**Product**
A 3.5 inch guarded quadcopter with a first-person-view camera.

**Who needs it**
A firm that rents filming drones by the day. Renters fly through doorways and close to walls and people, and they hit things. Units go out again the next morning.

**Volume and maker**
- 2,000 a year.
- We are a motor and propeller maker. We stock no carbon-fibre laminate and cannot print soft plastics.

**Targets**
- Mass without battery: 300 g at most.
- Fits a case pocket of 260 x 215 x 125 mm with antenna up and battery lead hanging out.
- Thrust at least three times take-off weight.
- Hover on 100 W or less at 14.8 V; at least 5 minutes of gentle flight.
- Camera tilt set by hand anywhere from 0 to 40 degrees up.
- No spinning blade in the picture, and no visible shake from the rotors.
- A flat wall touched sideways never meets a blade.
- A 100 N knock on the guard, from the side or from below, leaves the aircraft fit to fly.
- A broken guard or propeller is changed in 15 minutes with one size of key.

**Environment**
Outdoors in dry weather, 0 to 40 °C, with dust and grass; take-off from hard ground.

**Must work with**
- Battery: 4S, 850 mAh, 94 g, 70 x 33 x 28 mm, XT30 plug (15 A lasting, 30 A in bursts).
- O3 video transmitter: 32.5 x 30.5 x 14.5 mm, 12 W, four M1.6 threads on a 25.5 mm square in its top.
- O3 camera: 20 mm wide, 19.5 mm high, 21.2 mm long, 155 degree lens, M2 threads in its sides.
- The system's antenna, on a 3.5 mm stem.
- ELRS 2.4 GHz radio link.
- Spare propellers in the firm's stores: 1.5 mm pilot, two M2 screws 5 mm apart.

# The design

## What the aircraft has to lift and survive

My mass budget is 236 g without battery. The pieces add up to about 275 g, mainly because of metal plates, so I size on 275 g. With the 94 g pack it takes off at 369 g, or 3.62 N.

- Hover: 3.62 / 4 = 0.91 N a rotor.
- Three times take-off weight: 2.7 N a rotor.
- Knock: 100 N at the guard's lip, which becomes bending in one motor arm.

## Where the blades go

The rotors stand 119 mm apart lengthwise and 93 mm across. Their tips sweep a 44.4 mm radius, so left and right tips pass 4 mm apart. That decides the layout: the pack and the transmitter reach to about 30 and 31 mm from the nearest rotor axes, well inside the swept circles. The propellers therefore hang under one flat plate, with pack and camera gear on top.

The camera sits at the nose. With the lens level, the nearest point of a front blade's path lies about 82 degrees off its axis, against a half angle of 77.5.

| Choice | Taken | Alternative | Why it loses |
|---|---|---|---|
| Propellers | under the plate | above it | to clear the pack, each rotor moves out 14 mm: 222 mm wide, over the 215 allowed |
| Camera | nose, pivot 83.5 mm ahead of centre | lens 60 mm ahead | blades come within about 47 degrees of the axis, in the picture |
| Guards | two identical pairs of rings | one four-ring frame | one broken spoke scraps the whole frame, and the mould is twice as large |
| Plate | 7075-T6, 3.5 mm | 6061-T6, 3.5 mm | about 320 MPa in the arm, against 276 MPa yield |
| Camera mount | cage on four rubber dampers | bolted to the plate | rotor vibration, 283 Hz in hover, goes straight into the picture |

## An arm that takes the knock

Each motor arm is split into three bars. Counting only the two main ones, 4.1 and 4.9 mm wide, the section modulus is (4.1 + 4.9) x 3.5² / 6 = 18.4 mm³. The lip is 59 mm out from where the bars begin: 100 N x 59 mm / 18.4 mm³ = 320 MPa. 7075-T6 typically yields at 503 MPa. That holds at the bars' outer ends; for the whole arm with its notches I estimate a peak of 380 MPa, still to be tested.

The arms stay solid. Pockets with 0.8 mm floors lighten only the spine and nose.

## Rings round the blades

A guard carries two rings joined by a bridge and a shared wall. The bore flares downward and leaves about 2.7 mm at the tips. There is no room for a proper wall between neighbouring tips, so the shared wall is arched and the blades pass under it.

Each hub is clamped between plate and motor. A peg sets it on the plate, and four lugs centre the motor. Front and rear guards are the same piece, turned round.

## Motor against propeller

The motor has a 20 x 4 mm stator with 12 teeth, 14 magnets and a 0.2 mm air gap. It gives 3,000 rpm per volt and 3.2 mN m per ampere.

| | Needed | Given |
|---|---|---|
| Hover, about 17,000 rpm | 0.008 N m | 0.024 N m lasting |
| Cap, 33,000 rpm, 3.4 N | 9 A x 3.2 = 0.029 N m | 0.048 N m peak |

Full throttle is thus for bursts only. Unloaded speed is 3,000 x 14.8 = 44,400 rpm, which leaves voltage in hand at the cap.

Thrust pushes the shaft's collar up against the lower of two 3 x 7 x 3 mm bearings. A clip above the upper one keeps the rotor from dropping out. Drive torque goes from cap to propeller through the two M2 screws.

## Keeping the picture still, and the cage aboard

Two plates, 8 mm apart, hold the transmitter, antenna and camera. The transmitter hangs from the upper plate through a window in the lower. The cage rides on four hollow silicone dampers and moves 1.5 mm up or down. A pin through each damper, with a disc snapped on top, keeps the cage from tearing away; a bead on the pin meets the damper's upper neck as the cage sinks.

The camera turns on two M2 screws between soft cheeks, whose friction holds the angle. Its back meets two prongs of the lower plate at 0 and at 44 degrees. Level, the hood's chin clears the main plate by 1.6 mm, just more than the cage's travel straight down. If only the front dampers sink, though, the nose drops 1.5 x 73 / 40 = 2.7 mm and the chin strikes the plate, so the chin must be cut back before release.

## Pieces and how they are made

| Piece | Material | Process | What that asks of the shape |
|---|---|---|---|
| Main, cage and landing plates | aluminium 7075-T6 | routed, tumbled, anodised | round inner corners; cage-plate pockets all on one side |
| Guard | PA6-GF30 | injection moulded | core fills the rings up to the spokes; drafted spokes |
| Propellers | PA6 | injection moulded | 0.5 mm trailing edge |
| Motor base, rotor cap | aluminium 7075-T6 | turned, then milled | 1.3 mm window corners |
| Flux ring | steel 11SMnPb30 | turned, nickel plated | plain ring |
| Shaft | stainless steel 420 | turned, hardened, ground | fits ground in one holding |
| Hood, cheeks, antenna holder, feet | TPU | injection moulded | bores that grip are 0.15 mm small |
| Dampers | silicone | pressed round a loose core | bore wide enough to strip off the core |
| Pins, discs | PC | injection moulded | pin lies in the parting face |
| Battery pad | EPDM | die cut | flat |
| Control board | FR4 | placed and reflowed | 25.5 mm square of holes |

At 2,000 aircraft a year, one guard mould makes 4,000 pieces, which justifies it. The plates need no tooling of their own.

Bought: stator cores, wire, magnets, bearings, clips, screws, standoffs, strap, guard labels, receiver, connectors, fuse and the video system.

## Wires

Three wires run under each arm, held by a tie, to the board under the plate's middle. The 18 AWG battery lead is tied to the rear guard's shared wall, so a pull does not reach the board's solder. A six-wire harness reaches the cage in a slack loop. The controller's software holds the pack's current to the plug's ratings: 30 A for 5 s, then 15 A.

## Assembly and repair

Pad, dampers, board and posts go on the main plate first. The cage is built and cabled on the bench, buttoned onto the dampers and pinned. Guards, their labels and motors follow, then wiring, landing plate and feet, and last propellers and strap.

A propeller comes off with two screws. A guard takes eight motor screws and four propeller screws, all with a 1.3 mm key, and the motors pass between its spokes. Cable ties in the way are cut and replaced.

## Check against the brief

- **Mass, 300 g:** about 275 g, which is 39 g over my own budget. Not shown as met yet: that counts the control board bare, so one with its components has to be weighed.
- **Case pocket:** met; 241 x 194 x 110 mm with lead and antenna, against 260 x 215 x 125 mm.
- **Thrust, 3 to 1:** 4 x 3.4 / 3.62 = 3.8, for 5 s at a time; to be tested. The lasting 15 A is 222 W, good for about (222 / 91)^(2/3) = 1.8, so the firm must still say whether bursts are enough.
- **Hover, 100 W:** 6 A x 14.8 V = 89 W at 364 g, so 89 x (369 / 364)^1.5 = 91 W at take-off weight; to be tested.
- **Flight, 5 minutes:** 80% of 12.6 Wh at 100 W lasts 6 minutes; to be tested.
- **Tilt, 0 to 40 degrees:** met, 0 to 44. A crash can turn the camera, since only friction holds it.
- **Blades out of the picture:** clear by about 4 degrees from the lens's front; to be tested.
- **Rotor shake:** to be tested.
- **Flat wall:** met; the lip stands 6 mm outside the tips. Fingers can still reach the blades from above or below, so each guard, spares too, bears a label that tells renters to keep everyone's fingers clear of the rings while a pack is plugged in. It sits on the outside of one ring, above the lip, and one shows on either side of the aircraft.
- **100 N knock:** to be tested. The plate should hold. A spoke bends worst where the lever to the lip, divided by the section modulus, is greatest. Spokes 2.1 mm wide beside the motor would have 37.4 / 3.2 = 11.7 there: the guard would give way at an estimated 50 N from below, and at 100 N from the side the spoke roots would be near their strength. The hubs stay 3 mm thick, as the motor screws have only 2.7 mm of thread to hold by, so the spokes gain width instead, for about 5 g in all. At 5.8 mm they have 37.4 / 8.7 = 4.3 beside the motor, and at most 16.4 / 3.5 = 4.7 farther out. Over the motor, where the clamp ends 8 mm from the axis, they are 5.5 mm wide and have the most, 42.4 / 8.3 = 5.1. If they share the load alike, that makes 50 x 11.7 / 5.1 = 115 N from below. The inner spokes, thinner to clear the damper pins, are 7.9 mm wide and gain nearly as much. At 1.8 mm thick they still have 37.5 / 4.1 = 9.1, so a knock under the shared wall needs both rings to take it: 2 x 50 x 11.7 / 9.1 = 129 N. The test must load that spot too. Before release the guard must pass a test at 100 N both ways.
- **Repair in 15 minutes:** to be tested.
- **Dry weather, 0 to 40 °C, dust and grass:** to be tested, also with cut grass drawn into the low-hung rotors. The motors are unsealed, and the board relies on rotor airflow, so long powered runs on a bench may overheat it; its heating in still air has to be measured and a time limit set.
- **Interfaces:** met: transmitter holes on a 25.5 mm square, cheeks 20 mm apart, a 3.35 mm soft socket for the 3.5 mm stem, a 1.5 mm pilot with two M2 threads 5 mm apart, an XT30 plug and an ELRS receiver. But a 70 mm pack has to sit about 5 mm behind the middle of its pad, or it meets the antenna and the harness.
- **Hard ground:** met; propeller screws clear the floor by 8.9 mm.

Other weak spots: a direct blow on the camera can push the soft damper past its bead, which must grow if the damper doesn't spring back in a trial; the bearings' inner rings slide on the shaft and may creep, and need retaining compound if an endurance run shows wear; the battery plug hangs loose until a pack is fitted; there is no switch, so the plug is the only isolator. A lead crushed in a crash could burn, so a 40 A fuse sits in the plus lead, soldered to the back of the plug. Bursts of 30 A are 75% of its rating, but before release a test must show that they never blow it when repeated, since that would drop the aircraft. A tug on the plug also loads the fuse's solder, which only the minus lead and the shrunk sleeve relieve; unless a pull test clears them, the plug needs a clamp.

design.py (build123d, millimetres) builds the pieces and their assembly, and ends with product, the parts list, where each made piece names the folder of its shop programs. Its other words: bodies: what moves as one, the first standing still; joins: how the copies of a body hold; joints: a tree, each at 0 in the pose drawn; holds_by: the pair that keeps a setting, or hand, or load; flexible: thin and springy; stops: copies that meet at the end of a range; springs: their two ends; cables: drawn only; order: each copy with the way it comes from, and how far; show: about six seconds of the product at work; in_place: wound, tied or threaded where it sits; yearly: how many are made in a year; spec: the ratings, loads, sizes and flows of such a product; drives: what moves each axis; tools: tool points with their payload; balances: it walks, flies, swims or balances; tolerances: datums, sizes and fits that matter, by piece. Part 1 of 2:

FILE: design.py
"""3.5 inch guarded pusher camera quadcopter. x forward, y left, z up; the origin lies on the floor amid the rotors."""

import math
from functools import cache

from build123d import *


# ---- Layout. Outlines are lists of corners (x, y, radius); those of symmetric pieces give the left half.
MOTOR_X, MOTOR_Y = 59.5, 46.5
DECK, PLATE_T = 35, 3.5  # top and thickness of the main plate
UNDER = DECK - PLATE_T
LOWER_T, UPPER_T, LANDING_T = 2, 1.5, 1  # cage plates and landing plate
POCKET_FLOOR = 0.8  # pockets in the undersides lighten the main plate and the cage plates
M2, M2_CLEAR, M16, M16_CLEAR = 2, 2.2, 1.6, 1.8
BUTTON_D, BUTTON_H = 3.6, 1.3
SPACER_D = 3.5
# station: side along x, side along y, hand (1 turns anticlockwise from above), heading of one blade
ROTORS = {"front right": (1, -1, 1, -13), "front left": (1, 1, -1, 7), "rear left": (-1, 1, 1, -55), "rear right": (-1, -1, -1, 4)}

# ---- Main plate
MOTOR_PCD, MOTOR_TURN = 12, 14  # motor face: four M2 on a 12 mm circle, tightened to 0.1 N m: 11 MPa on the guard's glass-filled hub
RECESS_D, RECESS_DEPTH, CLOVER_D, CLOVER_HUB_D, SHAFT_HOLE_D = 4.6, 1.2, 5.2, 8, 4.4
POST_R = 27
BOARD_PITCH = 25.5  # the 25.5 mm pattern of whoop boards, set cornerwise
BOARD_HOLE_R = BOARD_PITCH / math.sqrt(2)
PAD_CORNERS = [(70, 50.5, 3.3), (63.3, 52.3, 3), (58.8, 57.6, 3.3), (49.5, 49.3, 12), (5, 28, 5)]
PLATE_EDGE = [(102.3, 0, 25), (104.3, 11.2, 3), (65, 32, 8), (67, 43, 10), *PAD_CORNERS, (0, 31.3, 3.5), *[(-x, y, r) for x, y, r in PAD_CORNERS[::-1]],
              (-66.5, 42, 20), (-58, 28, 25), (-52, 11.5, 3), (-57.8, 4.5, 8)]
SIDE_WINDOWS = [
    [(-49, 44.5, 1.5), (-15, 10.5, 3), (-4.3, 23.1, 2.5)],
    [(-51.5, 40, 2.5), (-57, 34, 3), (-49, 18, 1.5), (-29.5, 18, 1.5)],
    [(6, 23, 2), (16.5, 11, 2), (20, 14.5, 1.5), (14.3, 20, 5), (14.8, 27.7, 1.3)],
    [(49, 44.5, 1.5), (22.5, 31.8, 1.5), (30.5, 26, 1.5)],
    [(50.5, 39, 4), (57, 33.5, 3), (53.5, 23, 8), (56.5, 8, 2), (33, 8, 3), (27.5, 16, 2)],
]
NOSE_WINDOW = [(98.7, 5.5, 1.5), (93, 5.5, 2.5), (93, 11.6, 1.3), (71, 23.3, 1.3), (68.5, 17.5, 6), (60.5, 13, 3)]
NOSE_HOLE, NOSE_HOLE_D = (96.3, 9), 3
STRAP_X, STRAP_W, STRAP_T = -37, 15, 1.4
SIDE_SLOTS = [(STRAP_X + 0.5, 12.75, 20, 3.5), (0, 12.9, 18, 4.2)]  # x, y, length, width
SPINE_WINDOWS = [(-45.5, 7, 10), (-35.5, 9, 10), (-12.5, 4, 14), (0, 13, 12), (12.5, 4, 14), (44, 23, 11)]  # x, length, width
PLATE_POCKETS = [  # in spine and nose only: the motor arms are solid
    [(-56.7, -4, 2), (-52, -7, 1.5), (-52, 7, 1.5), (-56.7, 4, 2)],
    [(-48.5, 6, 1.8), (-29.5, 6, 1.8), (-29.5, 10, 1.8), (-48.5, 10, 1.8)],
    [(-27.5, 3.2, 2), (-17, 3.2, 1.5), (-17, 8, 2), (-22, 13, 2), (-27.5, 8, 2)],
    [(-8.5, 7, 1.3), (8.5, 7, 1.3), (8.5, 9.8, 1.3), (-8.5, 9.8, 1.3)],
    [(3.2, 16, 1.3), (9.5, 16, 1.3), (3.2, 24, 1.3)],
    [(16.5, 3.2, 1.5), (31, 3.2, 2.5), (31, 9, 2), (26.5, 15, 2), (23.5, 15, 2), (16.5, 8, 2)],
    [(79.5, 19.9, 1.3), (96.5, 11, 1.3), (97.8, 13.5, 1.3), (80.8, 22.4, 1.3)],
    [(99.2, 4.5, 1.3), (102, 4.5, 1.3), (102.8, 10.5, 1.3), (99.2, 12.5, 1.3)],
]
SLOT_R, EDGE_BREAK = 1.6, 0.3  # the broken edges spare wires, strap and fingers
ARM_OFFSET, ARM_W = 8, 5  # the arms run at 45 degrees along y = x - ARM_OFFSET
TIE_X = {1: 35.5, -1: 32}
LEAD_TIE_X, TIE_W, TIE_T = -51, 1.8, 0.7
BATTERY_PAD_X, BATTERY_PAD, BATTERY_PAD_R, BATTERY_PAD_RIM, BATTERY_PAD_T = -20, (70, 19), (8.5, 3), 4.5, 1.5
STRAP_LOOP = [(11.2, 0, 0.2), (11.2, 4.7, 3), (21.5, 11.5, 7), (19.5, 22, 8), (5, 29, 20), (-12, 29.5, 14), (-22.5, 20.5, 8), (-20, 10.5, 8), (-11.2, 4.7, 3), (-11.2, 0, 0.2)]
STRAP_TAIL, BUCKLE_AT, BUCKLE_LEAN = 19, (0, 21.6, 17), 11

# ---- Guard; z = 0 is the underside of its lip
GUARD_Z, RING_H, RING_WALL, SKIRT = 12, 12.3, 1.6, 2.2
RING_BORE = [(45.6, RING_H), (46.2, 6.5), (48.8, -SKIRT)]  # an arc that flares downward
LIP_R, LIP_H, LIP_FROM, LIP_TO = 50.4, 1.5, -44, 185
HUB_T, HUB_D, HUB_LOBE_D, HUB_BORE = 3, 14.8, 6, 7  # clamped between plate and motor
HUB_TOP = UNDER - GUARD_Z
PEG_AT, PEG_D, PEG_H, PEG_HOLE_H = (5.5, MOTOR_TURN + 225), 2, 1.1, 1.3  # radius and angle of the peg that sets each hub on the plate
LUG_H, LUG_PLAY, LUG_TAPER = 1.2, 0.1, 12  # four lugs enter the windows of the motor's base, and centre and clock it
SPOKE_ANGLES, INNER_SPOKE, INNER_DROP, INNER_WIDER = (14, 47, 133, 166), -76, 1.2, 1
SPOKE_KNEE = 22
SPOKE_TOP, SPOKE_UNDER = [(34, 18.9), (41, 17.3), (45.3, 14.5), (46.8, 12)], [(34, 16), (41, 14.1), (46.2, 10.9)]
SPOKE_PLAN = [(6, 3), (13, 3.2), (38, 1.2), (47, 2.6)]  # radius, half width; wide over the motor, where there is no room for depth
DRAFT = 2
BRIDGE_X, BRIDGE_H = 59.5, 5.8
ARCH, ARCH_W = [(25, 0), (15, 9)], 20  # the blades pass under the wall that the two rings share
WEB = (26, 3)
WIRE_NOTCH, WIRE_NOTCH_DEPTH, SKIRT_SPAN = (204, 232), 3.5, (197, 232)
LABEL_ARC, LABEL_Z, LABEL_T = 80, (4, 10.5), 0.2  # the warning on the outside of one ring, above the lip

# ---- Motor 2004, 3000 rpm/V
MOUNT = UNDER - HUB_T
MOTOR_D, BASE_T, BASE_RIM_T, BASE_RIM_R, BOSS_R, BOSS_H = 24.8, 3, 0.9, 11.5, 8, 1.5
BASE_HUB_R, BASE_ARM = 5.7, [(4, 2.3), (7.6, 2.1), (12, 0.8)]
BEARING_BORE, BEARING_D, BEARING_W, BEARING_RING_D, STEP_D = 3, 7, 3, 4.3, 5.8
TUBE_END, SHOULDER_D, GLUE = 9.1, 9.8, 0.04
STATOR_D, STATOR_BORE, STATOR_TOP, STACK, EPOXY = 20, 9, 4.9, 4, 0.15  # the epoxy lines the slots and both ends of the teeth
TEETH, YOKE_R, TOOTH_W, TOOTH_END, SLOT_MOUTH = 12, 5.7, 1.6, 9.05, 1.3
COIL_START, COIL_STEP, COIL_BUILD = 5.9, 0.74, (0.55, 0.8, 1, 1.15)
POLES, MAGNET_T, MAGNET_H, MAGNET_W, AIR_GAP = 14, 1.2, 4.5, 3.4, 0.2  # the poles alternate; 11.4 uWb a tooth on 11 turns gives 3000 rpm/V
FINGER_H, MAGNET_PLAY = 0.8, 0.06  # fingers on the cap space the magnets; the finished bell is balanced to G6.3 with putty in its recess
FLUX_BORE = STATOR_D + 2 * (AIR_GAP + MAGNET_T)
FLUX_TOP, FLUX_H, RING_EDGE = 3.4, 6.6, 0.1
CAP_SEAT = FLUX_TOP + FLUX_H
SPIGOT_H, SPIGOT_BORE, CAP_FLOOR, CAP_WEB, CAP_RIM_H, CAP_HUB_D, CAP_HUB_H = 0.9, 20.8, 10.7, 1.1, 1.3, 9.6, 3.2
PROP_SEAT = CAP_FLOOR + CAP_HUB_H
CAP_WINDOWS, CAP_SPOKE_W, CAP_WINDOW_R = 5, 2.2, (5.6, 9.9)
PRESS, BEARING_PRESS, RING_PRESS, LEAD_IN, MILL_R = 0.012, 0.012, 0.06, 0.3, 1.3
SHAFT_D, SHAFT_SEAT_D, COLLAR_D, PILOT_D, PILOT_L = 3, 2, 4, 1.5, 3.5  # propeller seat: 1.5 mm pilot, two M2 at 5 mm
PROP_SCREW_PITCH, JOURNAL_PLAY = 5, 0.01  # the journal slides through the bearings, so that no press goes through the balls
SHIM_D, SHIM_T, END_PLAY, CLIP_GROOVE_D, CLIP_T, SHAFT_TOP = 4.2, 0.3, 0.05, 2.3, 0.6, 2  # the shim is picked to leave the end play

# ---- Propeller 3.5 x 2.8 x 3; z = 0 is its seat on the motor
PROP_PITCH, BLADES, STEEPEST, ROOT_R = 71, 3, 22.5, 1
PROP_HUB_D, PROP_HUB_H, PROP_HOLE_D, TRAILING_EDGE, CAMBER = 9.6, 4.4, 2.1, 0.5, 0.04
AEROFOIL = [(0.02, 0.39), (0.08, 0.72), (0.18, 0.94), (0.32, 1), (0.5, 0.88), (0.75, 0.53), (1, 0)]  # share of the chord, share of the thickness
# radius, leading edge, trailing edge, height of the leading edge, thickness; the two runs meet at the trailing edge's point
BLADE_ROOT = [(3.2, 3, -3, -1.2, 2.2), (6.5, 5.9, -2.2, -0.4, 2.2), (10, 8.8, -2.2, 0.7, 1.7), (13, 10, -3.3, 1.4, 1.4)]
BLADE_OUTER = [BLADE_ROOT[-1], (17, 10.3, -1.1, 1.3, 1.2), (23, 9.3, 0, 1, 1), (30, 6.9, -0.6, 0.6, 0.85), (37, 3.7, -1.8, 0.4, 0.75), (41.5, 1.1, -2.7, 0.2, 0.7), (44.3, -1.3, -3.3, 0, 0.7)]

# ---- Suspension; z = 0 is the underside of the main plate
DAMPER_X, DAMPER_Y, BOUNCE = (22, 62), 23.5, 1.5
FLANGE_D, FLANGE_T, NECK_D, BULB_D, BULB_H, BULB_WALL, SEAT_PLAY = 12, 1.5, 8, 15, 10, 1.4, 0.6
PIN_D, PIN_HEAD_D, PIN_HEAD_T, PIN_NECK_D, BARB_D, BARB_H = 4.4, 9, 1, 3.4, 4.2, 3.6
PIN_SHOULDER = 2 * PLATE_T + BULB_H + BOUNCE  # the cage rises until the dampers' flanges meet the discs
DAMPER_BORE, PIN_BEAD_D = 4.8, 5.8  # a bead holds the pin in the lower neck; the upper neck runs clear of the shank, and lands on a second bead at the end of its fall
DISC_D, DISC_T, DISC_RIM, DISC_HUB_D, DISC_HUB_H, DISC_BORE, DISC_LEAD, DISC_SLIT, DISC_SLIT_R = 12.8, 1.3, 0.3, 6.2, 3.2, 3.6, 0.3, 1, 5.2

# ---- Camera cage
CAGE_FLOOR, SPACER_L = DECK + BULB_H, 8
CAGE_LOW, CAGE_HIGH = CAGE_FLOOR + LOWER_T, CAGE_FLOOR + LOWER_T + SPACER_L
SPACER_X, SPACER_Y, SLEEVE_D = (25.5, 67.5), 13, 6.2
STRETCH, SOFT_LEAD_IN, SOFT_DRAFT = 0.15, 0.6, 1  # the polyurethane pieces are so much smaller than what they grip
SLEEVE_BORE, SLEEVE_H = SPACER_D - STRETCH, SPACER_L
UNIT_X, UNIT, UNIT_PITCH, SPARE_PITCH = 46.5, (32.5, 30.5, 14.5), 25.5, 20  # O3 air unit: four M1.6 on a 25.5 mm square
TOP_EDGE = [(71, 10.4, 1.5), (85.2, 10.4, 0.8), (85.2, 12.2, 0.8), (76, 17.3, 15), (66, 19.8, 8), (57, 14.3, 18), (38, 14.3, 18), (27.5, 18, 6), (20.8, 15.5, 3.5), (21.8, 9.6, 2.5), (30, 6, 7)]
TOP_WINDOW = [(62, 7.4, 3), (50, 6, 20), (37.3, 6.6, 3)]
LOWER_EDGE = [(69.5, 10.6, 1.5), (79, 10.6, 0.8), (79, 12.6, 1), (69.5, 19, 6), (69.5, 31, 7.4), (56.5, 31, 7), (53.5, 22.3, 4), (30.5, 22.3, 4), (27.5, 31, 7), (14.5, 31, 7.4), (14.5, 18.5, 7), (21.5, 14, 4)]
TOP_POCKETS = [
    [(31, -10, 1.5), (34.4, -10, 1.5), (36.3, -5, 3), (36.3, 5, 3), (34.4, 10, 1.5), (31, 10, 1.5)],
    [(38.4, 7.4, 1.5), (54.6, 7.4, 1.5), (54.6, 13.3, 1.5), (38.4, 13.3, 1.5)],
    [(63, -9.5, 1.5), (70, -9.5, 2.5), (70, 9.5, 2.5), (63, 9.5, 1.5)],
]
LOWER_POCKETS = [
    [(26, 16.7, 1.3), (58, 16.7, 1.3), (56, 21.4, 1.5), (28, 21.4, 1.5)],
    [(64.2, -10, 1.5), (68.6, -10, 1.5), (68.6, 10, 1.5), (64.2, 10, 1.5)],
]
UNIT_WINDOW, UNIT_WINDOW_R = (33.5, 31.5), 2.5
LEAD_BAY = (4.5, 19)  # behind the window: the transmitter lifts out with its leads plugged in
PIVOT, TILT, TILT_RANGE = (83.5, CAGE_LOW + 3.5), 20, (0, 44)
CAMERA_W, CAMERA_H, CAMERA_BACK, CAMERA_FRONT, CAMERA_DROP = 20, 19.5, -8.7, 5.8, 2.5  # O3 camera, about its upper side holes
STOP_X, STOP_Y = PIVOT[0] + CAMERA_BACK, (2, 5.4)  # the camera's back meets two prongs of the lower plate at both ends of its tilt
LENS_D, LENS_FRONT, GLASS_D = 17.4, 12.3, 12
CHEEK_T, CHEEK_PANEL = 2.6, 0.8
CHEEK_TOE = PIVOT[0] + CAMERA_FRONT - SPACER_X[1]
CHEEK_SIDE = [(0, 0, 0.1), (12.5, 0, 6), (CHEEK_TOE, -1.4, 0.6), (CHEEK_TOE, 0.4, 1.5), (19.8, 4.5, 8), (17.5, SLEEVE_H, 0.5), (0, SLEEVE_H, 0.1)]
CHEEK_PEG, CHEEK_PEG_D, CHEEK_PEG_H = (5, CAMERA_W / 2 + CHEEK_T - SPACER_Y), 1.7, 1.5  # clocks the cheek in the lower plate
HOOD_FRONT, HOOD_BROW, HOOD_SIDE, HOOD_BAND_W, HOOD_WINDOW_W, HOOD_BAND_T = 13.5, (8, 13), (12, 8), 17, 11.6, 1.4
HOOD_CHIN = (9, -11.4)  # 1.6 less than the brow, so that the level camera leaves the dampers all their travel
ANTENNA_AT, ANTENNA_LEAN, SOCKET_D, SOCKET_DEPTH = (15, CAGE_HIGH + 2), 20, 7.6, 8
STEM_D, STEM_L, RADOME_D, RADOME_H = 3.5, 36.5, 15.8, 16.6
HOLDER_ARM_T, HOLDER_ARM_Y, HOLDER_WINDOW, LEADS_BORE = 3.2, (3.4, 10.3), (4.4, 3.2), 3  # the leads leave straight down

# ---- Landing gear and board
FOOT_D, FOOT_H, FOOT_FLOOR, FOOT_BORE, FOOT_HOLE = 12, 7.5, 1.5, 5.5, 3.2
BUSH_D, BUSH_FLANGE_D, BUSH_FLANGE_T = 3, 5, 0.4  # carries the screw's clamping force past the soft foot
POST_L = UNDER - FOOT_H - LANDING_T
LANDING_ARM_W, LANDING_EAR_D, LANDING_WINDOW_D = 8, 6.4, 15  # the window passes a USB plug
BOARD_W, BOARD_CORNER, BOARD_T, BOARD_HOLE_D = 42, 7.6, 1.6, 3
GROMMET_D, GROMMET_ABOVE, GROMMET_BELOW = 4.5, 4, 1.6
BOARD_Z = UNDER - GROMMET_ABOVE - BOARD_T
PHASE_PAD_OUT, PHASE_PAD_ALONG = 19.2, (-7.6, -3.6, 0.4)  # pads and sockets in the board's own frame
BATTERY_PADS = {"plus": (-10.8, 18.7), "minus": (-18.4, 11.8)}
PHASE_HOLE_D, BATTERY_HOLE_D = 1.3, 2.1
VIDEO_SOCKET, VIDEO_SOCKET_TURN = (-0.5, -6), 180  # on the open face, beside the USB socket and over the landing plate's window
SH_SOCKET, SH_PLUG, SH_PITCH, SH_DEPTH, SH_KEY, SH_GRIP = (8, 2.9, 4.25), (7, 1.9, 5), 1, 3, 0.4, 0.04  # JST SH, six ways; pin 1 lies toward -x
UNIT_SOCKET, UNIT_COAX_Y = (5, -12), (-3, -6.5)  # on the transmitter's rear face
RECEIVER_PADS = [(9 + 1.6 * k, -19) for k in range(4)]
RECEIVER_X, RECEIVER = 15.5, (11, 10, 2.4)
CAPACITOR_D, CAPACITOR_L, PLUG, PLUG_X, PLUG_Z, PLUG_PITCH = 8, 16, (13.7, 10.2, 5.2), 29.6, -6.5, 5  # XT30 plug
FUSE_L, FUSE_W = 10.1, 3.1
FUSE_X = PLUG_X - FUSE_L  # the fuse is soldered to the back of the plug, between its plus pin and the lead
PHASE_WIRE_D, LEAD_D, SIGNAL_WIRE_D = 1.3, 2.3, 0.8

ON_BASE = (Align.CENTER, Align.CENTER, Align.MIN)
HANGING = (Align.CENTER, Align.CENTER, Align.MAX)
FLIP = Rot(X=180)


def polar(radius, angle):
    return radius * math.cos(math.radians(angle)), radius * math.sin(math.radians(angle))


def both_sides(half):
    """The corners of a whole outline from those of its left half."""
    return half + [(x, -y, r) for x, y, r in half[::-1] if y]


def rounded(corners, plane=Plane.XY):
    """A sketch from corners (x, y, radius)."""
    with BuildSketch(plane) as sketch:
        with BuildLine():
            FilletPolyline(*[c[:2] for c in corners], radius=[c[2] for c in corners], close=True)
        make_face()
    return sketch.sketch


def pocket_shape(pockets):
    """All pockets of a plate, from those on its left and those across its middle."""
    with BuildSketch() as shape:
        for corners in pockets:
            add(rounded(corners))
            if all(y > 0 for _, y, _ in corners):
                add(rounded([(x, -y, r) for x, y, r in corners]))
    return shape.sketch


def motor_screw_angle(sx, sy):
    return MOTOR_TURN * sx * sy


STATIONS = [(sx, sy) for sx, sy, _, _ in ROTORS.values()]
MOTOR_CENTRES = [(sx * MOTOR_X, sy * MOTOR_Y) for sx, sy in STATIONS]
MOTOR_SCREWS = [(sx * MOTOR_X + dx, sy * MOTOR_Y + dy) for sx, sy in STATIONS for dx, dy in (polar(MOTOR_PCD / 2, motor_screw_angle(sx, sy) + 90 * k) for k in range(4))]
PEGS = [(sx * (MOTOR_X + dx), sy * (MOTOR_Y + dy)) for sx, sy in STATIONS for dx, dy in [polar(*PEG_AT)]]
POSTS = [polar(POST_R, 90 * k) for k in range(4)]
BOARD_SCREWS = [polar(BOARD_HOLE_R, 90 * k) for k in range(4)]
DAMPERS = [(x, s * DAMPER_Y) for x in DAMPER_X for s in (1, -1)]
SPACERS = [(x, s * SPACER_Y) for x in SPACER_X for s in (1, -1)]
CHEEK_PEGS = [(SPACER_X[1] + CHEEK_PEG[0], s * (SPACER_Y + CHEEK_PEG[1])) for s in (1, -1)]
UNIT_SCREWS = [(UNIT_X + a * UNIT_PITCH / 2, b * UNIT_PITCH / 2) for a in (1, -1) for b in (1, -1)]
SPARE_HOLES = [(a * SPARE_PITCH / 2, b * SPARE_PITCH / 2) for a in (1, -1) for b in (1, -1)]
NOSE_HOLES = [(NOSE_HOLE[0], s * NOSE_HOLE[1]) for s in (1, -1)]


# ---------------------------------------------------------------- Airframe
def main_plate_shape():
    with BuildSketch() as shape:
        add(rounded(both_sides(PLATE_EDGE)))
        add(rounded(both_sides(NOSE_WINDOW)), mode=Mode.SUBTRACT)
        for side in (1, -1):
            for window in SIDE_WINDOWS:
                add(rounded([(x, side * y, r) for x, y, r in window]), mode=Mode.SUBTRACT)
            for x, y, length, width in SIDE_SLOTS:
                with Locations((x, side * y)):
                    RectangleRounded(length, width, SLOT_R, mode=Mode.SUBTRACT)
        for x, length, width in SPINE_WINDOWS:
            with Locations((x, 0)):
                RectangleRounded(length, width, min(length, width) * 0.35, mode=Mode.SUBTRACT)
    return shape.sketch


def clover_shape():
    """The recesses that sink the heads of the motor screws."""
    with BuildSketch() as leaf:
        Circle(CLOVER_HUB_D / 2)
        with PolarLocations(MOTOR_PCD / 2, 4):
            Circle(CLOVER_D / 2)
        fillet([v for v in leaf.vertices() if abs(math.hypot(v.X, v.Y) - CLOVER_HUB_D / 2) < 0.01], 1)
    with BuildSketch() as shape:
        with Locations(*[Location((sx * MOTOR_X, sy * MOTOR_Y), motor_screw_angle(sx, sy)) for sx, sy in STATIONS]):
            add(leaf.sketch)
    return shape.sketch


def make_main_plate():
    with BuildPart() as plate:
        extrude(main_plate_shape(), PLATE_T, dir=(0, 0, 1))
        chamfer(plate.faces().filter_by(Plane.XY).edges(), EDGE_BREAK)
        extrude(pocket_shape(PLATE_POCKETS), PLATE_T - POCKET_FLOOR, dir=(0, 0, 1), mode=Mode.SUBTRACT)
        extrude(clover_shape().moved(Pos(Z=PLATE_T)), RECESS_DEPTH, dir=(0, 0, -1), mode=Mode.SUBTRACT)
        with Locations(Pos(Z=PLATE_T)):
            with Locations(*POSTS, *BOARD_SCREWS):
                CounterBoreHole(M2_CLEAR / 2, RECESS_D / 2, RECESS_DEPTH)
            with Locations(*MOTOR_SCREWS):
                Hole(M2_CLEAR / 2)
            with Locations(*NOSE_HOLES):
                Hole(NOSE_HOLE_D / 2)
            with Locations(*DAMPERS):
                CounterSinkHole(NECK_D / 2, NECK_D / 2 + EDGE_BREAK, counter_sink_angle=90)
            with Locations(*MOTOR_CENTRES):
                Hole(SHAFT_HOLE_D / 2)
        with Locations(*PEGS):
            Cylinder(M2_CLEAR / 2, PEG_HOLE_H, align=ON_BASE, mode=Mode.SUBTRACT)
        with Locations(*DAMPERS):
            Cylinder((FLANGE_D + SEAT_PLAY) / 2, FLANGE_T, align=ON_BASE, mode=Mode.SUBTRACT)  # seats of the dampers' flanges
    return plate.part


def make_battery_pad():
    length, width = BATTERY_PAD
    with BuildPart() as pad:
        with BuildSketch():
            RectangleRounded(length, width, BATTERY_PAD_R[0])
            RectangleRounded(length - 2 * BATTERY_PAD_RIM, width - 2 * BATTERY_PAD_RIM, BATTERY_PAD_R[1], mode=Mode.SUBTRACT)
        extrude(amount=BATTERY_PAD_T)
    return pad.part


def make_battery_strap():
    """Hook-and-loop strap, closed: its tail comes back through the buckle, lies over the top and ends round."""
    loop = rounded(STRAP_LOOP)
    with BuildPart() as strap:
        with BuildSketch(Plane.YZ):
            add(loop)
            offset(amount=2 * STRAP_T)
            Rectangle(80, 2 * STRAP_TAIL, mode=Mode.SUBTRACT)
            add(loop, mode=Mode.SUBTRACT)
        extrude(amount=STRAP_W / 2, both=True)
        with BuildSketch(Plane.XZ), Locations((0, STRAP_TAIL + STRAP_W / 2)):
            Rectangle(STRAP_W + 2, STRAP_W, align=(Align.CENTER, Align.MAX))
            Circle(STRAP_W / 2 - 0.01, mode=Mode.SUBTRACT)
        extrude(amount=40, mode=Mode.SUBTRACT)
        with BuildSketch(Plane.YZ):
            add(Face(loop.faces()[0].outer_wire().offset_2d(STRAP_T)))
            add(loop, mode=Mode.SUBTRACT)
        extrude(amount=STRAP_W / 2, both=True)
        with BuildSketch(Plane(BUCKLE_AT, x_dir=(1, 0, 0), z_dir=(0, *polar(1, BUCKLE_LEAN)))):
            RectangleRounded(STRAP_W + 5, 12, 3)
            RectangleRounded(STRAP_W - 0.4, 6, 0.5, mode=Mode.SUBTRACT)
        extrude(amount=1.8, both=True)
    return strap.part


def ring_section(outward):
    """The ring's flared bore, moved outward."""
    return [(r + outward, z) for r, z in RING_BORE]


def spoke_underside():
    flat = HUB_TOP - HUB_T
    return Edge.make_spline([Vector(SPOKE_KNEE, flat), *map(Vector, SPOKE_UNDER)], tangents=[Vector(1, 0), Vector(1, -0.8)])


@cache
def rotor_room():
    """All that lies inside a ring and under its spokes, about the rotor's axis."""
    flat = HUB_TOP - HUB_T
    with BuildPart() as room:
        with BuildSketch(Plane.XZ):
            with BuildLine():
                ThreePointArc(*RING_BORE)
                Polyline(RING_BORE[0], (SPOKE_KNEE, HUB_TOP + 10), (0, HUB_TOP + 10), (0, -SKIRT), RING_BORE[-1])
            make_face()
            with BuildLine():
                add(spoke_underside())
                Polyline(SPOKE_UNDER[-1], (SPOKE_UNDER[-1][0], HUB_TOP + 20), (0, HUB_TOP + 20), (0, flat), (SPOKE_KNEE, flat))
            make_face(mode=Mode.SUBTRACT)
        revolve(axis=Axis.Z)
    return room.part


def spoke(drop=0, wider=0):
    top, flat, root, foot = HUB_TOP - drop, HUB_TOP - HUB_T, SPOKE_PLAN[0][0], SPOKE_UNDER[-1]
    crown = [(r, z - drop * (z - RING_H) / (HUB_TOP - RING_H)) for r, z in SPOKE_TOP]
    with BuildPart() as arm:
        with BuildSketch(Plane.XZ):
            with BuildLine():
                Polyline((SPOKE_KNEE, flat), (root, flat), (root, top), (SPOKE_KNEE, top))
                Spline((SPOKE_KNEE, top), *crown, tangents=[(1, 0), (0.4, -1)])
                Line(crown[-1], foot)
                add(spoke_underside())
            make_face()
        revolve(axis=Axis.Z)
        with BuildSketch(Plane.XY.offset(foot[1] - 1)):
            Polygon(*[(r, -w - wider) for r, w in SPOKE_PLAN[:-1]], (SPOKE_PLAN[-1][0] + 1, -SPOKE_PLAN[-1][1]),
                    (SPOKE_PLAN[-1][0] + 1, SPOKE_PLAN[-1][1]), *[(r, w + wider) for r, w in SPOKE_PLAN[-2::-1]], align=None)
        extrude(amount=RING_H, taper=DRAFT, mode=Mode.INTERSECT)
    return arm.part


def ring_sector(span, z, rise, flare):
    """A wedge across the ring's wall between two angles; it widens by flare degrees on its way from z to z + rise."""
    with BuildPart() as wedge:
        for height, more in ((z, 0), (z + rise, flare)):
            with BuildSketch(Plane.XY.offset(height)):
                first, last = span[0] - more, span[1] + more
                Polygon(polar(43, first), polar(56, first), polar(56, last), polar(43, last), align=None)
        loft(ruled=True)
    return wedge.part


@cache
def guard_bed():
    """All that lies under the left half of the guard: its flat underside, the skirt's pocket and the arch."""
    reach = LIP_R + 20
    with BuildPart() as bed:
        Box(2 * reach, MOTOR_Y + reach, 20, align=(Align.CENTER, Align.MIN, Align.MAX))
        with Locations((0, MOTOR_Y)):
            add(ring_sector((SKIRT_SPAN[0] + 4, SKIRT_SPAN[1] - 4), -SKIRT, SKIRT, 4), mode=Mode.SUBTRACT)
        with BuildSketch(Plane.XZ):
            Polygon(*ARCH, *[(-x, z) for x, z in ARCH[::-1]], align=None)
        extrude(amount=-ARCH_W / 2)
    return bed.part


def peg(d, height):
    with BuildPart() as stud:
        Cylinder(d / 2, height, align=ON_BASE)
        chamfer(stud.edges().sort_by(Axis.Z)[-1], LEAD_IN)
    return stud.part


def motor_lug():
    """Hangs from the hub into the inner end of one window of the motor's base."""
    with BuildPart() as lug:
        with BuildSketch():
            add(base_windows().faces().sort_by_distance((MOTOR_D, MOTOR_D, 0))[0])
            offset(amount=-LUG_PLAY)
            Circle(HUB_D / 2 - LUG_PLAY, mode=Mode.INTERSECT)
        extrude(amount=-LUG_H, taper=LUG_TAPER)
    return lug.part


def guard_half():
    outer = ring_section(RING_WALL)
    span = math.hypot(BRIDGE_X, MOTOR_Y) + 0.1  # from the bridge's centre to the ring's
    lip = [(LIP_R, 0), (LIP_R - 0.1, LIP_H), (48.4, LIP_H + 0.9)]
    rotor = Axis((0, MOTOR_Y, 0), (0, 0, 1))
    radial = lambda at, angle: Plane(at, x_dir=(*polar(1, angle), 0), z_dir=(*polar(1, angle - 90), 0))
    with BuildPart() as half:
        with BuildSketch(radial(rotor.position, 90)):
            with BuildLine():
                ThreePointArc(*outer)
                Line(outer[-1], RING_BORE[-1])
                ThreePointArc(*RING_BORE)
                Line(RING_BORE[0], outer[0])
            make_face()
        revolve(axis=rotor)
        with BuildSketch(radial(rotor.position, LIP_FROM)):
            Polygon(*lip, (48.4, 0), align=None)
        revolve(axis=rotor, revolution_arc=LIP_TO - LIP_FROM)
        tangent = math.degrees(math.atan2(MOTOR_Y, BRIDGE_X))
        with BuildSketch(radial((BRIDGE_X, 0, 0), 180 - tangent)):  # bridge
            Polygon(*[(span - r, z) for r, z in (*lip[:2], (48.6, LIP_H + 0.8), (47.7, BRIDGE_H), (46.5, BRIDGE_H), (46.2, 0))], align=None)
        revolve(axis=Axis((BRIDGE_X, 0, 0), (0, 0, 1)), revolution_arc=tangent)
        with Locations((0, 0, RING_H)):
            Box(*WEB, RING_H - ARCH[1][1] + 1, align=HANGING)
        split(bisect_by=Plane.XZ, keep=Keep.BOTTOM)
        add(guard_bed(), mode=Mode.SUBTRACT)
        with Locations(rotor.position):
            add(ring_bore(), mode=Mode.SUBTRACT)
            add(ring_sector((WIRE_NOTCH[0] + 3, WIRE_NOTCH[1] - 3), RING_H - WIRE_NOTCH_DEPTH, WIRE_NOTCH_DEPTH + 1, 4), mode=Mode.SUBTRACT)
            for angle in SPOKE_ANGLES:
                add(spoke(), rotation=(0, 0, angle))
            add(spoke(INNER_DROP, INNER_WIDER), rotation=(0, 0, INNER_SPOKE))
        with BuildSketch(Plane((0, MOTOR_Y, HUB_TOP - HUB_T))):
            Circle(HUB_D / 2)
            with PolarLocations(MOTOR_PCD / 2, 4, MOTOR_TURN):
                Circle(HUB_LOBE_D / 2)
        extrude(amount=HUB_T)
        with Locations(Location((0, MOTOR_Y, HUB_TOP - HUB_T), MOTOR_TURN)), PolarLocations(0, 4):
            add(motor_lug())
        with Locations((0, MOTOR_Y, HUB_TOP)):
            with Locations(polar(*PEG_AT)):
                add(peg(PEG_D, PEG_H))
            Hole(HUB_BORE / 2, HUB_T)
            with PolarLocations(MOTOR_PCD / 2, 4, MOTOR_TURN):
                Hole(M2_CLEAR / 2 + 0.05, HUB_T)
    return half.part


def ring_bore():
    with BuildPart() as bore:
        with BuildSketch(Plane.XZ):
            with BuildLine():
                ThreePointArc(*RING_BORE)
                Polyline(RING_BORE[0], (0, RING_H), (0, -SKIRT), RING_BORE[-1])
            make_face()
        revolve(axis=Axis.Z)
    return bore.part


def make_guard():
    with BuildPart() as guard:
        add(guard_half())
        mirror(about=Plane.XZ)
    return guard.part


def make_guard_label():
    """About the rotor's axis, at the guard's height; it begins on the x axis and lies on the outside of the ring."""
    wall, face = ring_section(RING_WALL), ring_section(RING_WALL + LABEL_T)
    with BuildPart() as label:
        with BuildSketch(Plane.XZ):
            with BuildLine():
                ThreePointArc(*wall)
                Line(wall[-1], face[-1])
                ThreePointArc(*face)
                Line(face[0], wall[0])
            make_face()
            with Locations((0, sum(LABEL_Z) / 2)):
                Rectangle(4 * LIP_R, LABEL_Z[1] - LABEL_Z[0], mode=Mode.INTERSECT)
        revolve(axis=Axis.Z, revolution_arc=LABEL_ARC)
    return label.part


def landing_plate_shape():
    # A cross on the four posts, with ears for a 20 mm accessory
    with BuildSketch() as shape:
        Rectangle(SPARE_PITCH + 2, SPARE_PITCH + 2)
        with Locations(*SPARE_HOLES):
            Circle(LANDING_EAR_D / 2)
        for angle in (0, 90):
            SlotCenterToCenter(2 * POST_R, LANDING_ARM_W, rotation=angle)
        fillet([v for v in shape.vertices() if max(abs(v.X), abs(v.Y)) < POST_R / 2], 1.5)
        Circle(LANDING_WINDOW_D / 2, mode=Mode.SUBTRACT)
    return shape.sketch


def make_landing_plate():
    with BuildPart() as plate:
        extrude(landing_plate_shape(), LANDING_T, dir=(0, 0, 1))
        with Locations(*POSTS, *SPARE_HOLES):
            Hole(M2_CLEAR / 2)
    return plate.part


def make_foot():
    lean = FOOT_H * math.tan(math.radians(DRAFT))
    with BuildPart() as foot:
        with BuildSketch(Plane.XZ) as section:
            Polygon((FOOT_HOLE / 2, FOOT_H), (FOOT_D / 2, FOOT_H), (FOOT_D / 2 - lean, 0), (FOOT_BORE / 2 + lean, 0), (FOOT_BORE / 2, FOOT_H - FOOT_FLOOR), (FOOT_HOLE / 2, FOOT_H - FOOT_FLOOR), align=None)
            fillet(section.vertices().group_by(Axis.Y)[0], 0.7)
        revolve(axis=Axis.Z)
    return foot.part


# ---------------------------------------------------------------- Motor and propeller
def base_windows():
    with BuildSketch() as windows:
        Circle(BASE_RIM_R)
        Circle(BASE_HUB_R, mode=Mode.SUBTRACT)
        with PolarLocations(0, 4):
            Polygon(*[(r, -w) for r, w in BASE_ARM], *BASE_ARM[::-1], align=None, mode=Mode.SUBTRACT)
        fillet(windows.vertices(), MILL_R)
    return windows.sketch


def make_motor_base():
    seat, tube, rim, c = (BEARING_D - BEARING_PRESS) / 2, (STATOR_BORE - GLUE) / 2, BASE_T - BASE_RIM_T, LEAD_IN
    with BuildPart() as base:
        with BuildSketch(Plane.XZ):
            Polygon((seat + c, 0), (BOSS_R - c, 0), (BOSS_R, -c), (BOSS_R, -BOSS_H), (BASE_RIM_R, -rim), (MOTOR_D / 2, -rim), (MOTOR_D / 2, -BASE_T),
                    (SHOULDER_D / 2, -BASE_T), (SHOULDER_D / 2, -STATOR_TOP), (tube, -STATOR_TOP), (tube, c - TUBE_END), (tube - c, -TUBE_END),
                    (seat + c, -TUBE_END), (seat, c - TUBE_END), (seat, BEARING_W - TUBE_END), (STEP_D / 2, BEARING_W - TUBE_END),
                    (STEP_D / 2, -BEARING_W), (seat, -BEARING_W), (seat, -c), align=None)
        revolve(axis=Axis.Z)
        extrude(base_windows(), BASE_T, dir=(0, 0, -1), mode=Mode.SUBTRACT)
        with PolarLocations(MOTOR_PCD / 2, 4):
            Hole(M2 / 2, BASE_T)
    return base.part


def slot_corners():
    """One lined winding slot, open to the outside, about the x axis."""
    turn = lambda x, y: Vector(x, y).rotate(Axis.Z, -180 / TEETH)
    flank, mouth = TOOTH_W / 2 + EPOXY, EPOXY - SLOT_MOUTH / 2
    root, neck = turn(math.sqrt((YOKE_R + EPOXY) ** 2 - flank**2), flank), turn(TOOTH_END - EPOXY, flank)
    side = [(root.X, root.Y, 0.1), (neck.X, neck.Y, 0.1), (TOOTH_END + 0.1, mouth, 0.2), (STATOR_D / 2 + 1, mouth, 0.2)]
    return side + [(x, -y, r) for x, y, r in side[::-1]]


def make_stator_stack():
    """Interlocked sheets with their epoxy; the bore and a land round it are bare. z = 0 is its middle."""
    with BuildPart() as stack:
        Cylinder(STATOR_D / 2, STACK + 2 * EPOXY)
        Cylinder(SHOULDER_D / 2 + EPOXY, STACK + 2 * EPOXY, mode=Mode.SUBTRACT)
        Cylinder(STATOR_D / 2, STACK)
        Hole(STATOR_BORE / 2)
        with BuildSketch(), PolarLocations(0, TEETH, 180 / TEETH):
            add(rounded(slot_corners()))
        extrude(amount=STACK, both=True, mode=Mode.SUBTRACT)
    return stack.part


def make_winding():
    """Twelve coils and the ring of links that joins them into three phases; z = 0 is the middle of the stack."""
    wide, high = TOOTH_W + 2 * EPOXY, STACK + 2 * EPOXY
    with BuildPart() as coil:
        for k, build in enumerate(COIL_BUILD):
            with BuildSketch(Plane.YZ.offset(COIL_START + k * COIL_STEP)):
                RectangleRounded(wide + 2 * build, high + 2 * build, build + 0.3)
                Rectangle(wide, high, mode=Mode.SUBTRACT)
            extrude(amount=COIL_STEP)
    with BuildPart() as winding:
        with PolarLocations(0, TEETH):
            add(coil.part)
        with BuildSketch(Plane.XY.offset(high / 2 + 0.1)):
            Circle(COIL_START + 0.4)
            Circle(COIL_START - 0.6, mode=Mode.SUBTRACT)
        extrude(amount=0.8)
    return winding.part


def make_flux_ring():
    with BuildPart() as ring:
        Cylinder(MOTOR_D / 2, FLUX_H, align=ON_BASE)
        Hole(FLUX_BORE / 2)
        chamfer(ring.edges().filter_by(GeomType.CIRCLE).group_by(Edge.radius)[-1], RING_EDGE)
        chamfer(ring.edges().filter_by(GeomType.CIRCLE).group_by(Edge.radius)[0].sort_by(Axis.Z)[0], LEAD_IN)
    return ring.part


def make_magnet():
    with BuildPart() as magnet:
        with BuildSketch():
            Circle((FLUX_BORE - GLUE) / 2)
            Circle(STATOR_D / 2 + AIR_GAP, mode=Mode.SUBTRACT)
            Rectangle(MOTOR_D, MAGNET_W, align=(Align.MIN, Align.CENTER), mode=Mode.INTERSECT)
        extrude(amount=MAGNET_H)
    return magnet.part


def cap_windows():
    with BuildSketch() as windows:
        Circle(CAP_WINDOW_R[1])
        Circle(CAP_WINDOW_R[0], mode=Mode.SUBTRACT)
        with PolarLocations(CAP_WINDOW_R[0], CAP_WINDOWS):
            Rectangle(2 * CAP_WINDOW_R[0], CAP_SPOKE_W, mode=Mode.SUBTRACT)
        fillet(windows.vertices(), MILL_R)
    return windows.sketch


def make_rotor_cap():
    spigot, web, top, c = (FLUX_BORE + RING_PRESS) / 2, CAP_FLOOR + CAP_WEB, CAP_SEAT - SPIGOT_H, LEAD_IN
    with BuildPart() as cap:
        with BuildSketch(Plane.XZ):
            Polygon((SHAFT_SEAT_D / 2, -CAP_FLOOR), (SPIGOT_BORE / 2, -CAP_FLOOR), (SPIGOT_BORE / 2, FINGER_H - top), (spigot - c, FINGER_H - top), (spigot, -top), (spigot, -CAP_SEAT),
                    (MOTOR_D / 2, -CAP_SEAT), (MOTOR_D / 2, -CAP_SEAT - CAP_RIM_H), (FLUX_BORE / 2, -web), (CAP_HUB_D / 2, -web), (CAP_HUB_D / 2, c - PROP_SEAT),
                    (CAP_HUB_D / 2 - c, -PROP_SEAT), (SHAFT_SEAT_D / 2, -PROP_SEAT), align=None)
        revolve(axis=Axis.Z)
        extrude(cap_windows(), PROP_SEAT, dir=(0, 0, -1), mode=Mode.SUBTRACT)
        with Locations((0, 0, -top)), PolarLocations(spigot, POLES):
            Box(4 * MAGNET_T, MAGNET_W + MAGNET_PLAY, FINGER_H, align=ON_BASE, mode=Mode.SUBTRACT)
        with PolarLocations(PROP_SCREW_PITCH / 2, 2):
            Hole(M2 / 2)
    return cap.part


def make_motor_shaft():
    journal, seat, pilot, groove, tip, c = (SHAFT_D - JOURNAL_PLAY) / 2, (SHAFT_SEAT_D + PRESS) / 2, PILOT_D / 2, SHIM_T + END_PLAY, PROP_SEAT + PILOT_L, LEAD_IN
    with BuildPart() as shaft:
        with BuildSketch(Plane.XZ):
            Polygon((0, SHAFT_TOP), (journal - c, SHAFT_TOP), (journal, SHAFT_TOP - c), (journal, groove + CLIP_T + END_PLAY), (CLIP_GROOVE_D / 2, groove + CLIP_T + END_PLAY),
                    (CLIP_GROOVE_D / 2, groove), (journal, groove), (journal, -TUBE_END), (COLLAR_D / 2, -TUBE_END), (COLLAR_D / 2, -CAP_FLOOR), (seat, -CAP_FLOOR),
                    (seat, 0.4 - PROP_SEAT), (pilot, 0.1 - PROP_SEAT), (pilot, c - tip), (pilot - c, -tip), (0, -tip), align=None)
        revolve(axis=Axis.Z)
    return shaft.part


def camber_point(row, share):
    """The point of a section's camber line that lies so far from its leading edge."""
    radius, lead, trail, height, _ = row
    slope = min(PROP_PITCH / (2 * math.pi * radius), math.tan(math.radians(STEEPEST)))
    return Vector(lead - share * (lead - trail), height + (lead - trail) * share * (4 * CAMBER * (1 - share) - slope))


def blade_outline(row):
    """From the trailing edge over the back, round the nose and back along the face."""
    half = lambda share, full: Vector(0, (full * row[4] + share * (1 - full) * TRAILING_EDGE) / 2)
    back, face = [[camber_point(row, share) + side * half(share, full) for share, full in AEROFOIL] for side in (1, -1)]
    return [*back[::-1], camber_point(row, 0), *face]


def make_propeller_ccw():
    with BuildPart() as blade:
        for rows in (BLADE_ROOT, BLADE_OUTER):
            for row in rows:
                with BuildSketch(Plane.YZ.offset(row[0])):
                    with BuildLine():
                        skin = add(Edge.make_spline(blade_outline(row), parameters=[side * math.sqrt(share) for side, shares in ((-1, AEROFOIL[::-1]), (1, [(0, 0), *AEROFOIL])) for share, _ in shares]))
                        Line(skin.edge() @ 0, skin.edge() @ 1)
                    make_face()
            loft()
    with BuildPart() as propeller:
        with Locations((0, 0, PROP_HUB_H)):  # the hub is faced to its height once the roots are blended into it
            Cone(PROP_HUB_D / 2 + 0.24, PROP_HUB_D / 2 - 0.12, 3 * PROP_HUB_H, align=HANGING, rotation=(0, 0, 70))
        with PolarLocations(0, BLADES):
            add(blade.part)
        fillet(propeller.faces().filter_by(GeomType.CONE).edges().filter_by(GeomType.BSPLINE), ROOT_R)
        Cylinder(PROP_HUB_D / 2 + ROOT_R, PROP_HUB_H, align=ON_BASE, mode=Mode.SUBTRACT)
        split(bisect_by=Plane.XY.offset(-PROP_HUB_H))
        CounterSinkHole(PILOT_D / 2, PILOT_D / 2 + LEAD_IN, counter_sink_angle=90)
        with PolarLocations(PROP_SCREW_PITCH / 2, 2):
            Hole(PROP_HOLE_D / 2)
    return propeller.part


def make_propeller_cw():
    with BuildPart() as propeller:
        add(make_propeller_ccw())
        mirror(about=Plane.XZ, mode=Mode.REPLACE)
    return propeller.part


# ---------------------------------------------------------------- Suspension
def damper_hollow():
    low, high, bore = PLATE_T + BULB_WALL, PLATE_T + BULB_H - BULB_WALL, DAMPER_BORE / 2
    top = 2 * PLATE_T + BULB_H
    with BuildPart() as hollow:
        with BuildSketch(Plane.XZ):
            with BuildLine():
                ThreePointArc((NECK_D / 2, low), (BULB_D / 2 - BULB_WALL, (low + high) / 2), (NECK_D / 2, high))
                Polyline((NECK_D / 2, high), (bore, high + 0.6), (bore, top), (0, top), (0, 0), (bore, 0), (bore, low - 0.6), (NECK_D / 2, low))
            make_face()
        revolve(axis=Axis.Z)
    return hollow.part


def damper_body():
    top, shoulder = 2 * PLATE_T + BULB_H, NECK_D / 2 + 1
    with BuildPart() as body:
        with BuildSketch(Plane.XZ) as section:
            with BuildLine():
                ThreePointArc((shoulder, PLATE_T), (BULB_D / 2, top / 2), (shoulder, top - PLATE_T))
                end = [(shoulder, PLATE_T), (NECK_D / 2, PLATE_T), (NECK_D / 2, FLANGE_T), (FLANGE_D / 2, FLANGE_T), (FLANGE_D / 2, 0), (0, 0)]
                Polyline(*end, *[(r, top - z) for r, z in end[::-1]])
            make_face()
            fillet([v for v in section.vertices() if abs(v.X - FLANGE_D / 2) < 0.01 and abs(v.Y - top / 2) > top / 2 - 0.01], 0.6)
        revolve(axis=Axis.Z)
    return body.part


def make_damper():
    with BuildPart() as damper:
        add(damper_body())
        add(damper_hollow(), mode=Mode.SUBTRACT)
    return damper.part

def make_retaining_pin():
    bead, buffer, barb = PLATE_T + BULB_WALL - 0.3, PLATE_T + BULB_H - BULB_WALL + 0.4 - BOUNCE, PIN_SHOULDER + DISC_HUB_H + 0.2
    with BuildPart() as pin:
        with BuildSketch(Plane.XZ) as section:
            Polygon((0, -PIN_HEAD_T), (PIN_HEAD_D / 2 - 0.1, -PIN_HEAD_T), (PIN_HEAD_D / 2, 0), (DAMPER_BORE / 2, 0), (DAMPER_BORE / 2, bead - 0.3), (PIN_BEAD_D / 2, bead),
                    (PIN_BEAD_D / 2, bead + 0.3), (PIN_D / 2, bead + 1.8), (PIN_D / 2, buffer - 1.5), (PIN_BEAD_D / 2, buffer - 0.4), (PIN_BEAD_D / 2, buffer), (PIN_D / 2, buffer + 0.3),
                    (PIN_D / 2, PIN_SHOULDER), (PIN_NECK_D / 2, PIN_SHOULDER), (PIN_NECK_D / 2, barb), (BARB_D / 2, barb), (BARB_D / 2, barb + 0.6), (0.9, barb + BARB_H), (0, barb + BARB_H), align=None)
            fillet(section.vertices().group_by(Axis.Y)[-1].sort_by(Axis.X)[-1], 0.9)
        revolve(axis=Axis.Z)
    return pin.part


def make_retaining_disc():
    r, bore = DISC_D / 2, DISC_BORE / 2
    with BuildPart() as disc:
        with BuildSketch(Plane.XZ) as section:
            Polygon((bore + DISC_LEAD, 0), (r, 0), (r - 0.05, DISC_T + DISC_RIM), (r - 1, DISC_T + DISC_RIM), (r - 1.1, DISC_T), (DISC_HUB_D / 2, DISC_T),
                    (bore + 0.9, DISC_HUB_H), (bore, DISC_HUB_H), align=None)
            fillet([v for v in section.vertices() if abs(v.Y - DISC_T) < 0.01], 0.3)
        revolve(axis=Axis.Z)
        with BuildSketch():
            for angle in (0, 90):
                SlotOverall(2 * DISC_SLIT_R, DISC_SLIT, rotation=angle)
        extrude(amount=DISC_HUB_H, mode=Mode.SUBTRACT)
    return disc.part


# ---------------------------------------------------------------- Camera cage
def lower_plate_shape():
    with BuildSketch() as shape:
        root = LOWER_EDGE[0][0]
        add(rounded(both_sides([(root, STOP_Y[0], 1.5), (STOP_X, STOP_Y[0], 0.5), (STOP_X, STOP_Y[1], 0.5), (root, STOP_Y[1], 1.5), *LOWER_EDGE])))
        with Locations((UNIT_X, 0)):
            RectangleRounded(*UNIT_WINDOW, UNIT_WINDOW_R, mode=Mode.SUBTRACT)
        with Locations((UNIT_X - UNIT_WINDOW[0] / 2, 0)):
            RectangleRounded(2 * LEAD_BAY[0], LEAD_BAY[1], UNIT_WINDOW_R, mode=Mode.SUBTRACT)
    return shape.sketch


def make_lower_cage_plate():
    with BuildPart() as plate:
        extrude(lower_plate_shape(), LOWER_T, dir=(0, 0, 1))
        extrude(pocket_shape(LOWER_POCKETS), LOWER_T - POCKET_FLOOR, dir=(0, 0, 1), mode=Mode.SUBTRACT)
        with Locations(*[Pos(x, y) * FLIP for x, y in DAMPERS]):
            CounterSinkHole(NECK_D / 2, NECK_D / 2 + EDGE_BREAK, counter_sink_angle=90)
        with Locations(*SPACERS):
            Hole(M2_CLEAR / 2)
        with Locations(*CHEEK_PEGS):
            Hole(M16_CLEAR / 2)
    return plate.part


def upper_plate_shape():
    with BuildSketch() as shape:
        add(rounded(both_sides(TOP_EDGE)))
        add(rounded(both_sides(TOP_WINDOW)), mode=Mode.SUBTRACT)
    return shape.sketch


def make_upper_cage_plate():
    with BuildPart() as plate:
        extrude(upper_plate_shape(), UPPER_T, dir=(0, 0, 1))
        extrude(pocket_shape(TOP_POCKETS), UPPER_T - POCKET_FLOOR, dir=(0, 0, 1), mode=Mode.SUBTRACT)
        with Locations(*SPACERS):
            Hole(M2_CLEAR / 2)
        with Locations(*UNIT_SCREWS, *[(UNIT_X + x, y) for x, y in SPARE_HOLES]):
            Hole(M16_CLEAR / 2)
    return plate.part


def soft_bore(d, depth):
    """The room of a gripping bore that runs down from its coned mouth at z = 0."""
    with BuildPart() as bore:
        Cylinder(d / 2, depth, align=HANGING)
        Cone(d / 2, d / 2 + SOFT_LEAD_IN, SOFT_LEAD_IN, align=HANGING)
    return bore.part


def make_left_cheek():
    """About its spacer; the flat inner face bears on the camera."""
    inner = CAMERA_W / 2 - SPACER_Y
    face = Plane.XZ.offset(-inner)
    pivot = (PIVOT[0] - SPACER_X[1], PIVOT[1] - CAGE_LOW)
    with BuildPart() as cheek:
        extrude(rounded(CHEEK_SIDE, face), CHEEK_T, dir=(0, 1, 0))
        with BuildSketch():
            Circle(SLEEVE_D / 2)
            Polygon((0, inner), (12, inner), (12, inner + CHEEK_T), (1, SLEEVE_D / 2 - 0.2), (0, 0), align=None)
        extrude(amount=SLEEVE_H)
        with BuildSketch():  # the camera's way in
            Polygon((CHEEK_TOE - 3.5, inner), (CHEEK_TOE, inner), (CHEEK_TOE, inner + SOFT_LEAD_IN), align=None)
        extrude(amount=SLEEVE_H, both=True, mode=Mode.SUBTRACT)
        with BuildSketch(face.offset(CHEEK_PANEL - CHEEK_T)):
            Polygon((4, 1.4), (12, 2), (12, SLEEVE_H - 2), (4, SLEEVE_H - 1.4), align=None)
        extrude(amount=-SLEEVE_D, taper=-SOFT_DRAFT, mode=Mode.SUBTRACT)
        with Locations(FLIP):
            add(soft_bore(SLEEVE_BORE, SLEEVE_H), mode=Mode.SUBTRACT)
        with Locations(Pos(*CHEEK_PEG) * FLIP):
            add(peg(CHEEK_PEG_D, CHEEK_PEG_H))
        with Locations(face):
            with Locations(pivot):
                Hole(M2_CLEAR / 2)
    return cheek.part


def make_right_cheek():
    with BuildPart() as cheek:
        add(make_left_cheek())
        mirror(about=Plane.XZ, mode=Mode.REPLACE)
    return cheek.part


def camera_room():
    """What the hood's two bands close round, seen from the side."""
    with BuildPart() as room:
        with Locations((CAMERA_FRONT, 0, 0)):
            Box(CAMERA_FRONT - CAMERA_BACK - STRETCH, 3 * CAMERA_W, CAMERA_H - STRETCH, align=(Align.MAX, Align.CENTER, Align.CENTER))
    return room.part


def make_camera_hood():
    """About the lens's axis, x = 0 abreast of the pivot. Two bands are stretched over the camera's back, and hold the face on its lens."""
    face = [(y, z, 1.2) for y, z in (HOOD_CHIN, (HOOD_SIDE[0], -HOOD_SIDE[1]), HOOD_SIDE, HOOD_BROW)]
    back, high = CAMERA_BACK + STRETCH - HOOD_BAND_T, (CAMERA_H - STRETCH) / 2 + HOOD_BAND_T
    band = [(CAMERA_FRONT, HOOD_BROW[1] - 0.7, 0.01), (back, high, HOOD_BAND_T), (back, -high, HOOD_BAND_T), (CAMERA_FRONT, HOOD_CHIN[1], 0.01)]
    lean = (CAMERA_FRONT - back) * math.tan(math.radians(SOFT_DRAFT))
    with BuildPart() as hood:
        extrude(rounded(band, Plane.XZ), HOOD_BAND_W / 2, both=True)
        with BuildSketch():
            Polygon((CAMERA_FRONT, HOOD_WINDOW_W / 2), (CAMERA_FRONT, HOOD_BAND_W / 2), (back, HOOD_BAND_W / 2 - lean), (back, HOOD_WINDOW_W / 2 + lean), align=None)
            mirror(about=Plane.XZ)
        extrude(amount=CAMERA_H, both=True, mode=Mode.INTERSECT)
        add(camera_room(), mode=Mode.SUBTRACT)
        extrude(rounded(face + [(-y, z, r) for y, z, r in face[::-1]], Plane.YZ.offset(CAMERA_FRONT)), HOOD_FRONT - CAMERA_FRONT, dir=(1, 0, 0), taper=SOFT_DRAFT)
        with BuildSketch():
            Polygon((HOOD_FRONT, 7), (HOOD_FRONT - 2.6, 13), (HOOD_FRONT + 1, 13), (HOOD_FRONT + 1, 7), align=None)
            mirror(about=Plane.XZ)
        extrude(amount=20, both=True, mode=Mode.SUBTRACT)
        with BuildSketch():  # the lens's bore and the dish round it
            bore = LENS_D / 2
            Polygon((CAMERA_FRONT, 0), (CAMERA_FRONT, bore + SOFT_LEAD_IN), (CAMERA_FRONT + 1.3, bore), (LENS_FRONT - 0.8, bore + 0.1), (LENS_FRONT - 0.8, bore + 0.9), (HOOD_FRONT, bore + 1.9), (HOOD_FRONT, 0), align=None)
        revolve(axis=Axis.X, mode=Mode.SUBTRACT)
    return hood.part


def antenna_seat():
    """The mouth of the antenna's socket, z along the stem, seen from the middle of the rear spacers."""
    return Location((ANTENNA_AT[0] - SPACER_X[0], 0, ANTENNA_AT[1] - CAGE_LOW), (0, -ANTENNA_LEAN, 0))


def holder_spine(z):
    """The middle of the holder's left arm at a height, from inside the socket to inside the sleeve."""
    mouth = antenna_seat().position
    socket = mouth.X + (mouth.Z - z) * math.tan(math.radians(ANTENNA_LEAN))
    return [(socket, 0), (socket, HOLDER_ARM_Y[0]), (0, HOLDER_ARM_Y[1]), (0, SPACER_Y)]


def leads_bore(depth):
    with BuildPart() as bore:
        with Locations((antenna_seat() * Pos(Z=-SOCKET_DEPTH)).position + Vector(0.1, 0, 0.6)):
            Cylinder(LEADS_BORE / 2, depth, align=HANGING)
    return bore.part


def make_antenna_holder():
    with BuildPart() as holder:
        for z in (0, SLEEVE_H):
            with BuildSketch(Plane.XY.offset(z)):
                Polygon(*[(x + HOLDER_ARM_T / 2, y) for x, y in holder_spine(z)], *[(x - HOLDER_ARM_T / 2, y) for x, y in holder_spine(z)[::-1]], align=None)
        loft(ruled=True)
        with BuildSketch(Plane.YZ), Locations((sum(HOLDER_ARM_Y) / 2, SLEEVE_H / 2)):
            RectangleRounded(*HOLDER_WINDOW, 0.6)
        extrude(amount=2 * SPACER_Y, both=True, mode=Mode.SUBTRACT)
        with Locations((0, SPACER_Y)):
            Cylinder(SLEEVE_D / 2, SLEEVE_H, align=ON_BASE)
        with Locations(Pos(Y=SPACER_Y) * FLIP):
            add(soft_bore(SLEEVE_BORE, SLEEVE_H), mode=Mode.SUBTRACT)
        mirror(about=Plane.XZ)
        with Locations(antenna_seat()):
            Cylinder(SOCKET_D / 2, 2 * SPACER_L, align=HANGING)
            add(soft_bore(STEM_D - STRETCH, SOCKET_DEPTH), mode=Mode.SUBTRACT)
        add(leads_bore(SPACER_L), mode=Mode.SUBTRACT)
        split(bisect_by=Plane.XY)
    return holder.part


def make_board():
    edge, corner = BOARD_W / 2, BOARD_W / 2 - BOARD_CORNER
    with BuildPart() as board:
        with BuildSketch():
            Polygon(*[tuple(Vector(edge, s * corner).rotate(Axis.Z, 90 * k))[:2] for k in range(4) for s in (-1, 1)], align=None)
        extrude(amount=BOARD_T)
        with GridLocations(BOARD_PITCH, BOARD_PITCH, 2, 2):
            Hole(BOARD_HOLE_D / 2)
        with Locations(*BATTERY_PADS.values()):
            Hole(BATTERY_HOLE_D / 2)
        with PolarLocations(PHASE_PAD_OUT, 4), Locations(*[(0, along) for along in PHASE_PAD_ALONG]):
            Hole(PHASE_HOLE_D / 2)
    return board.part
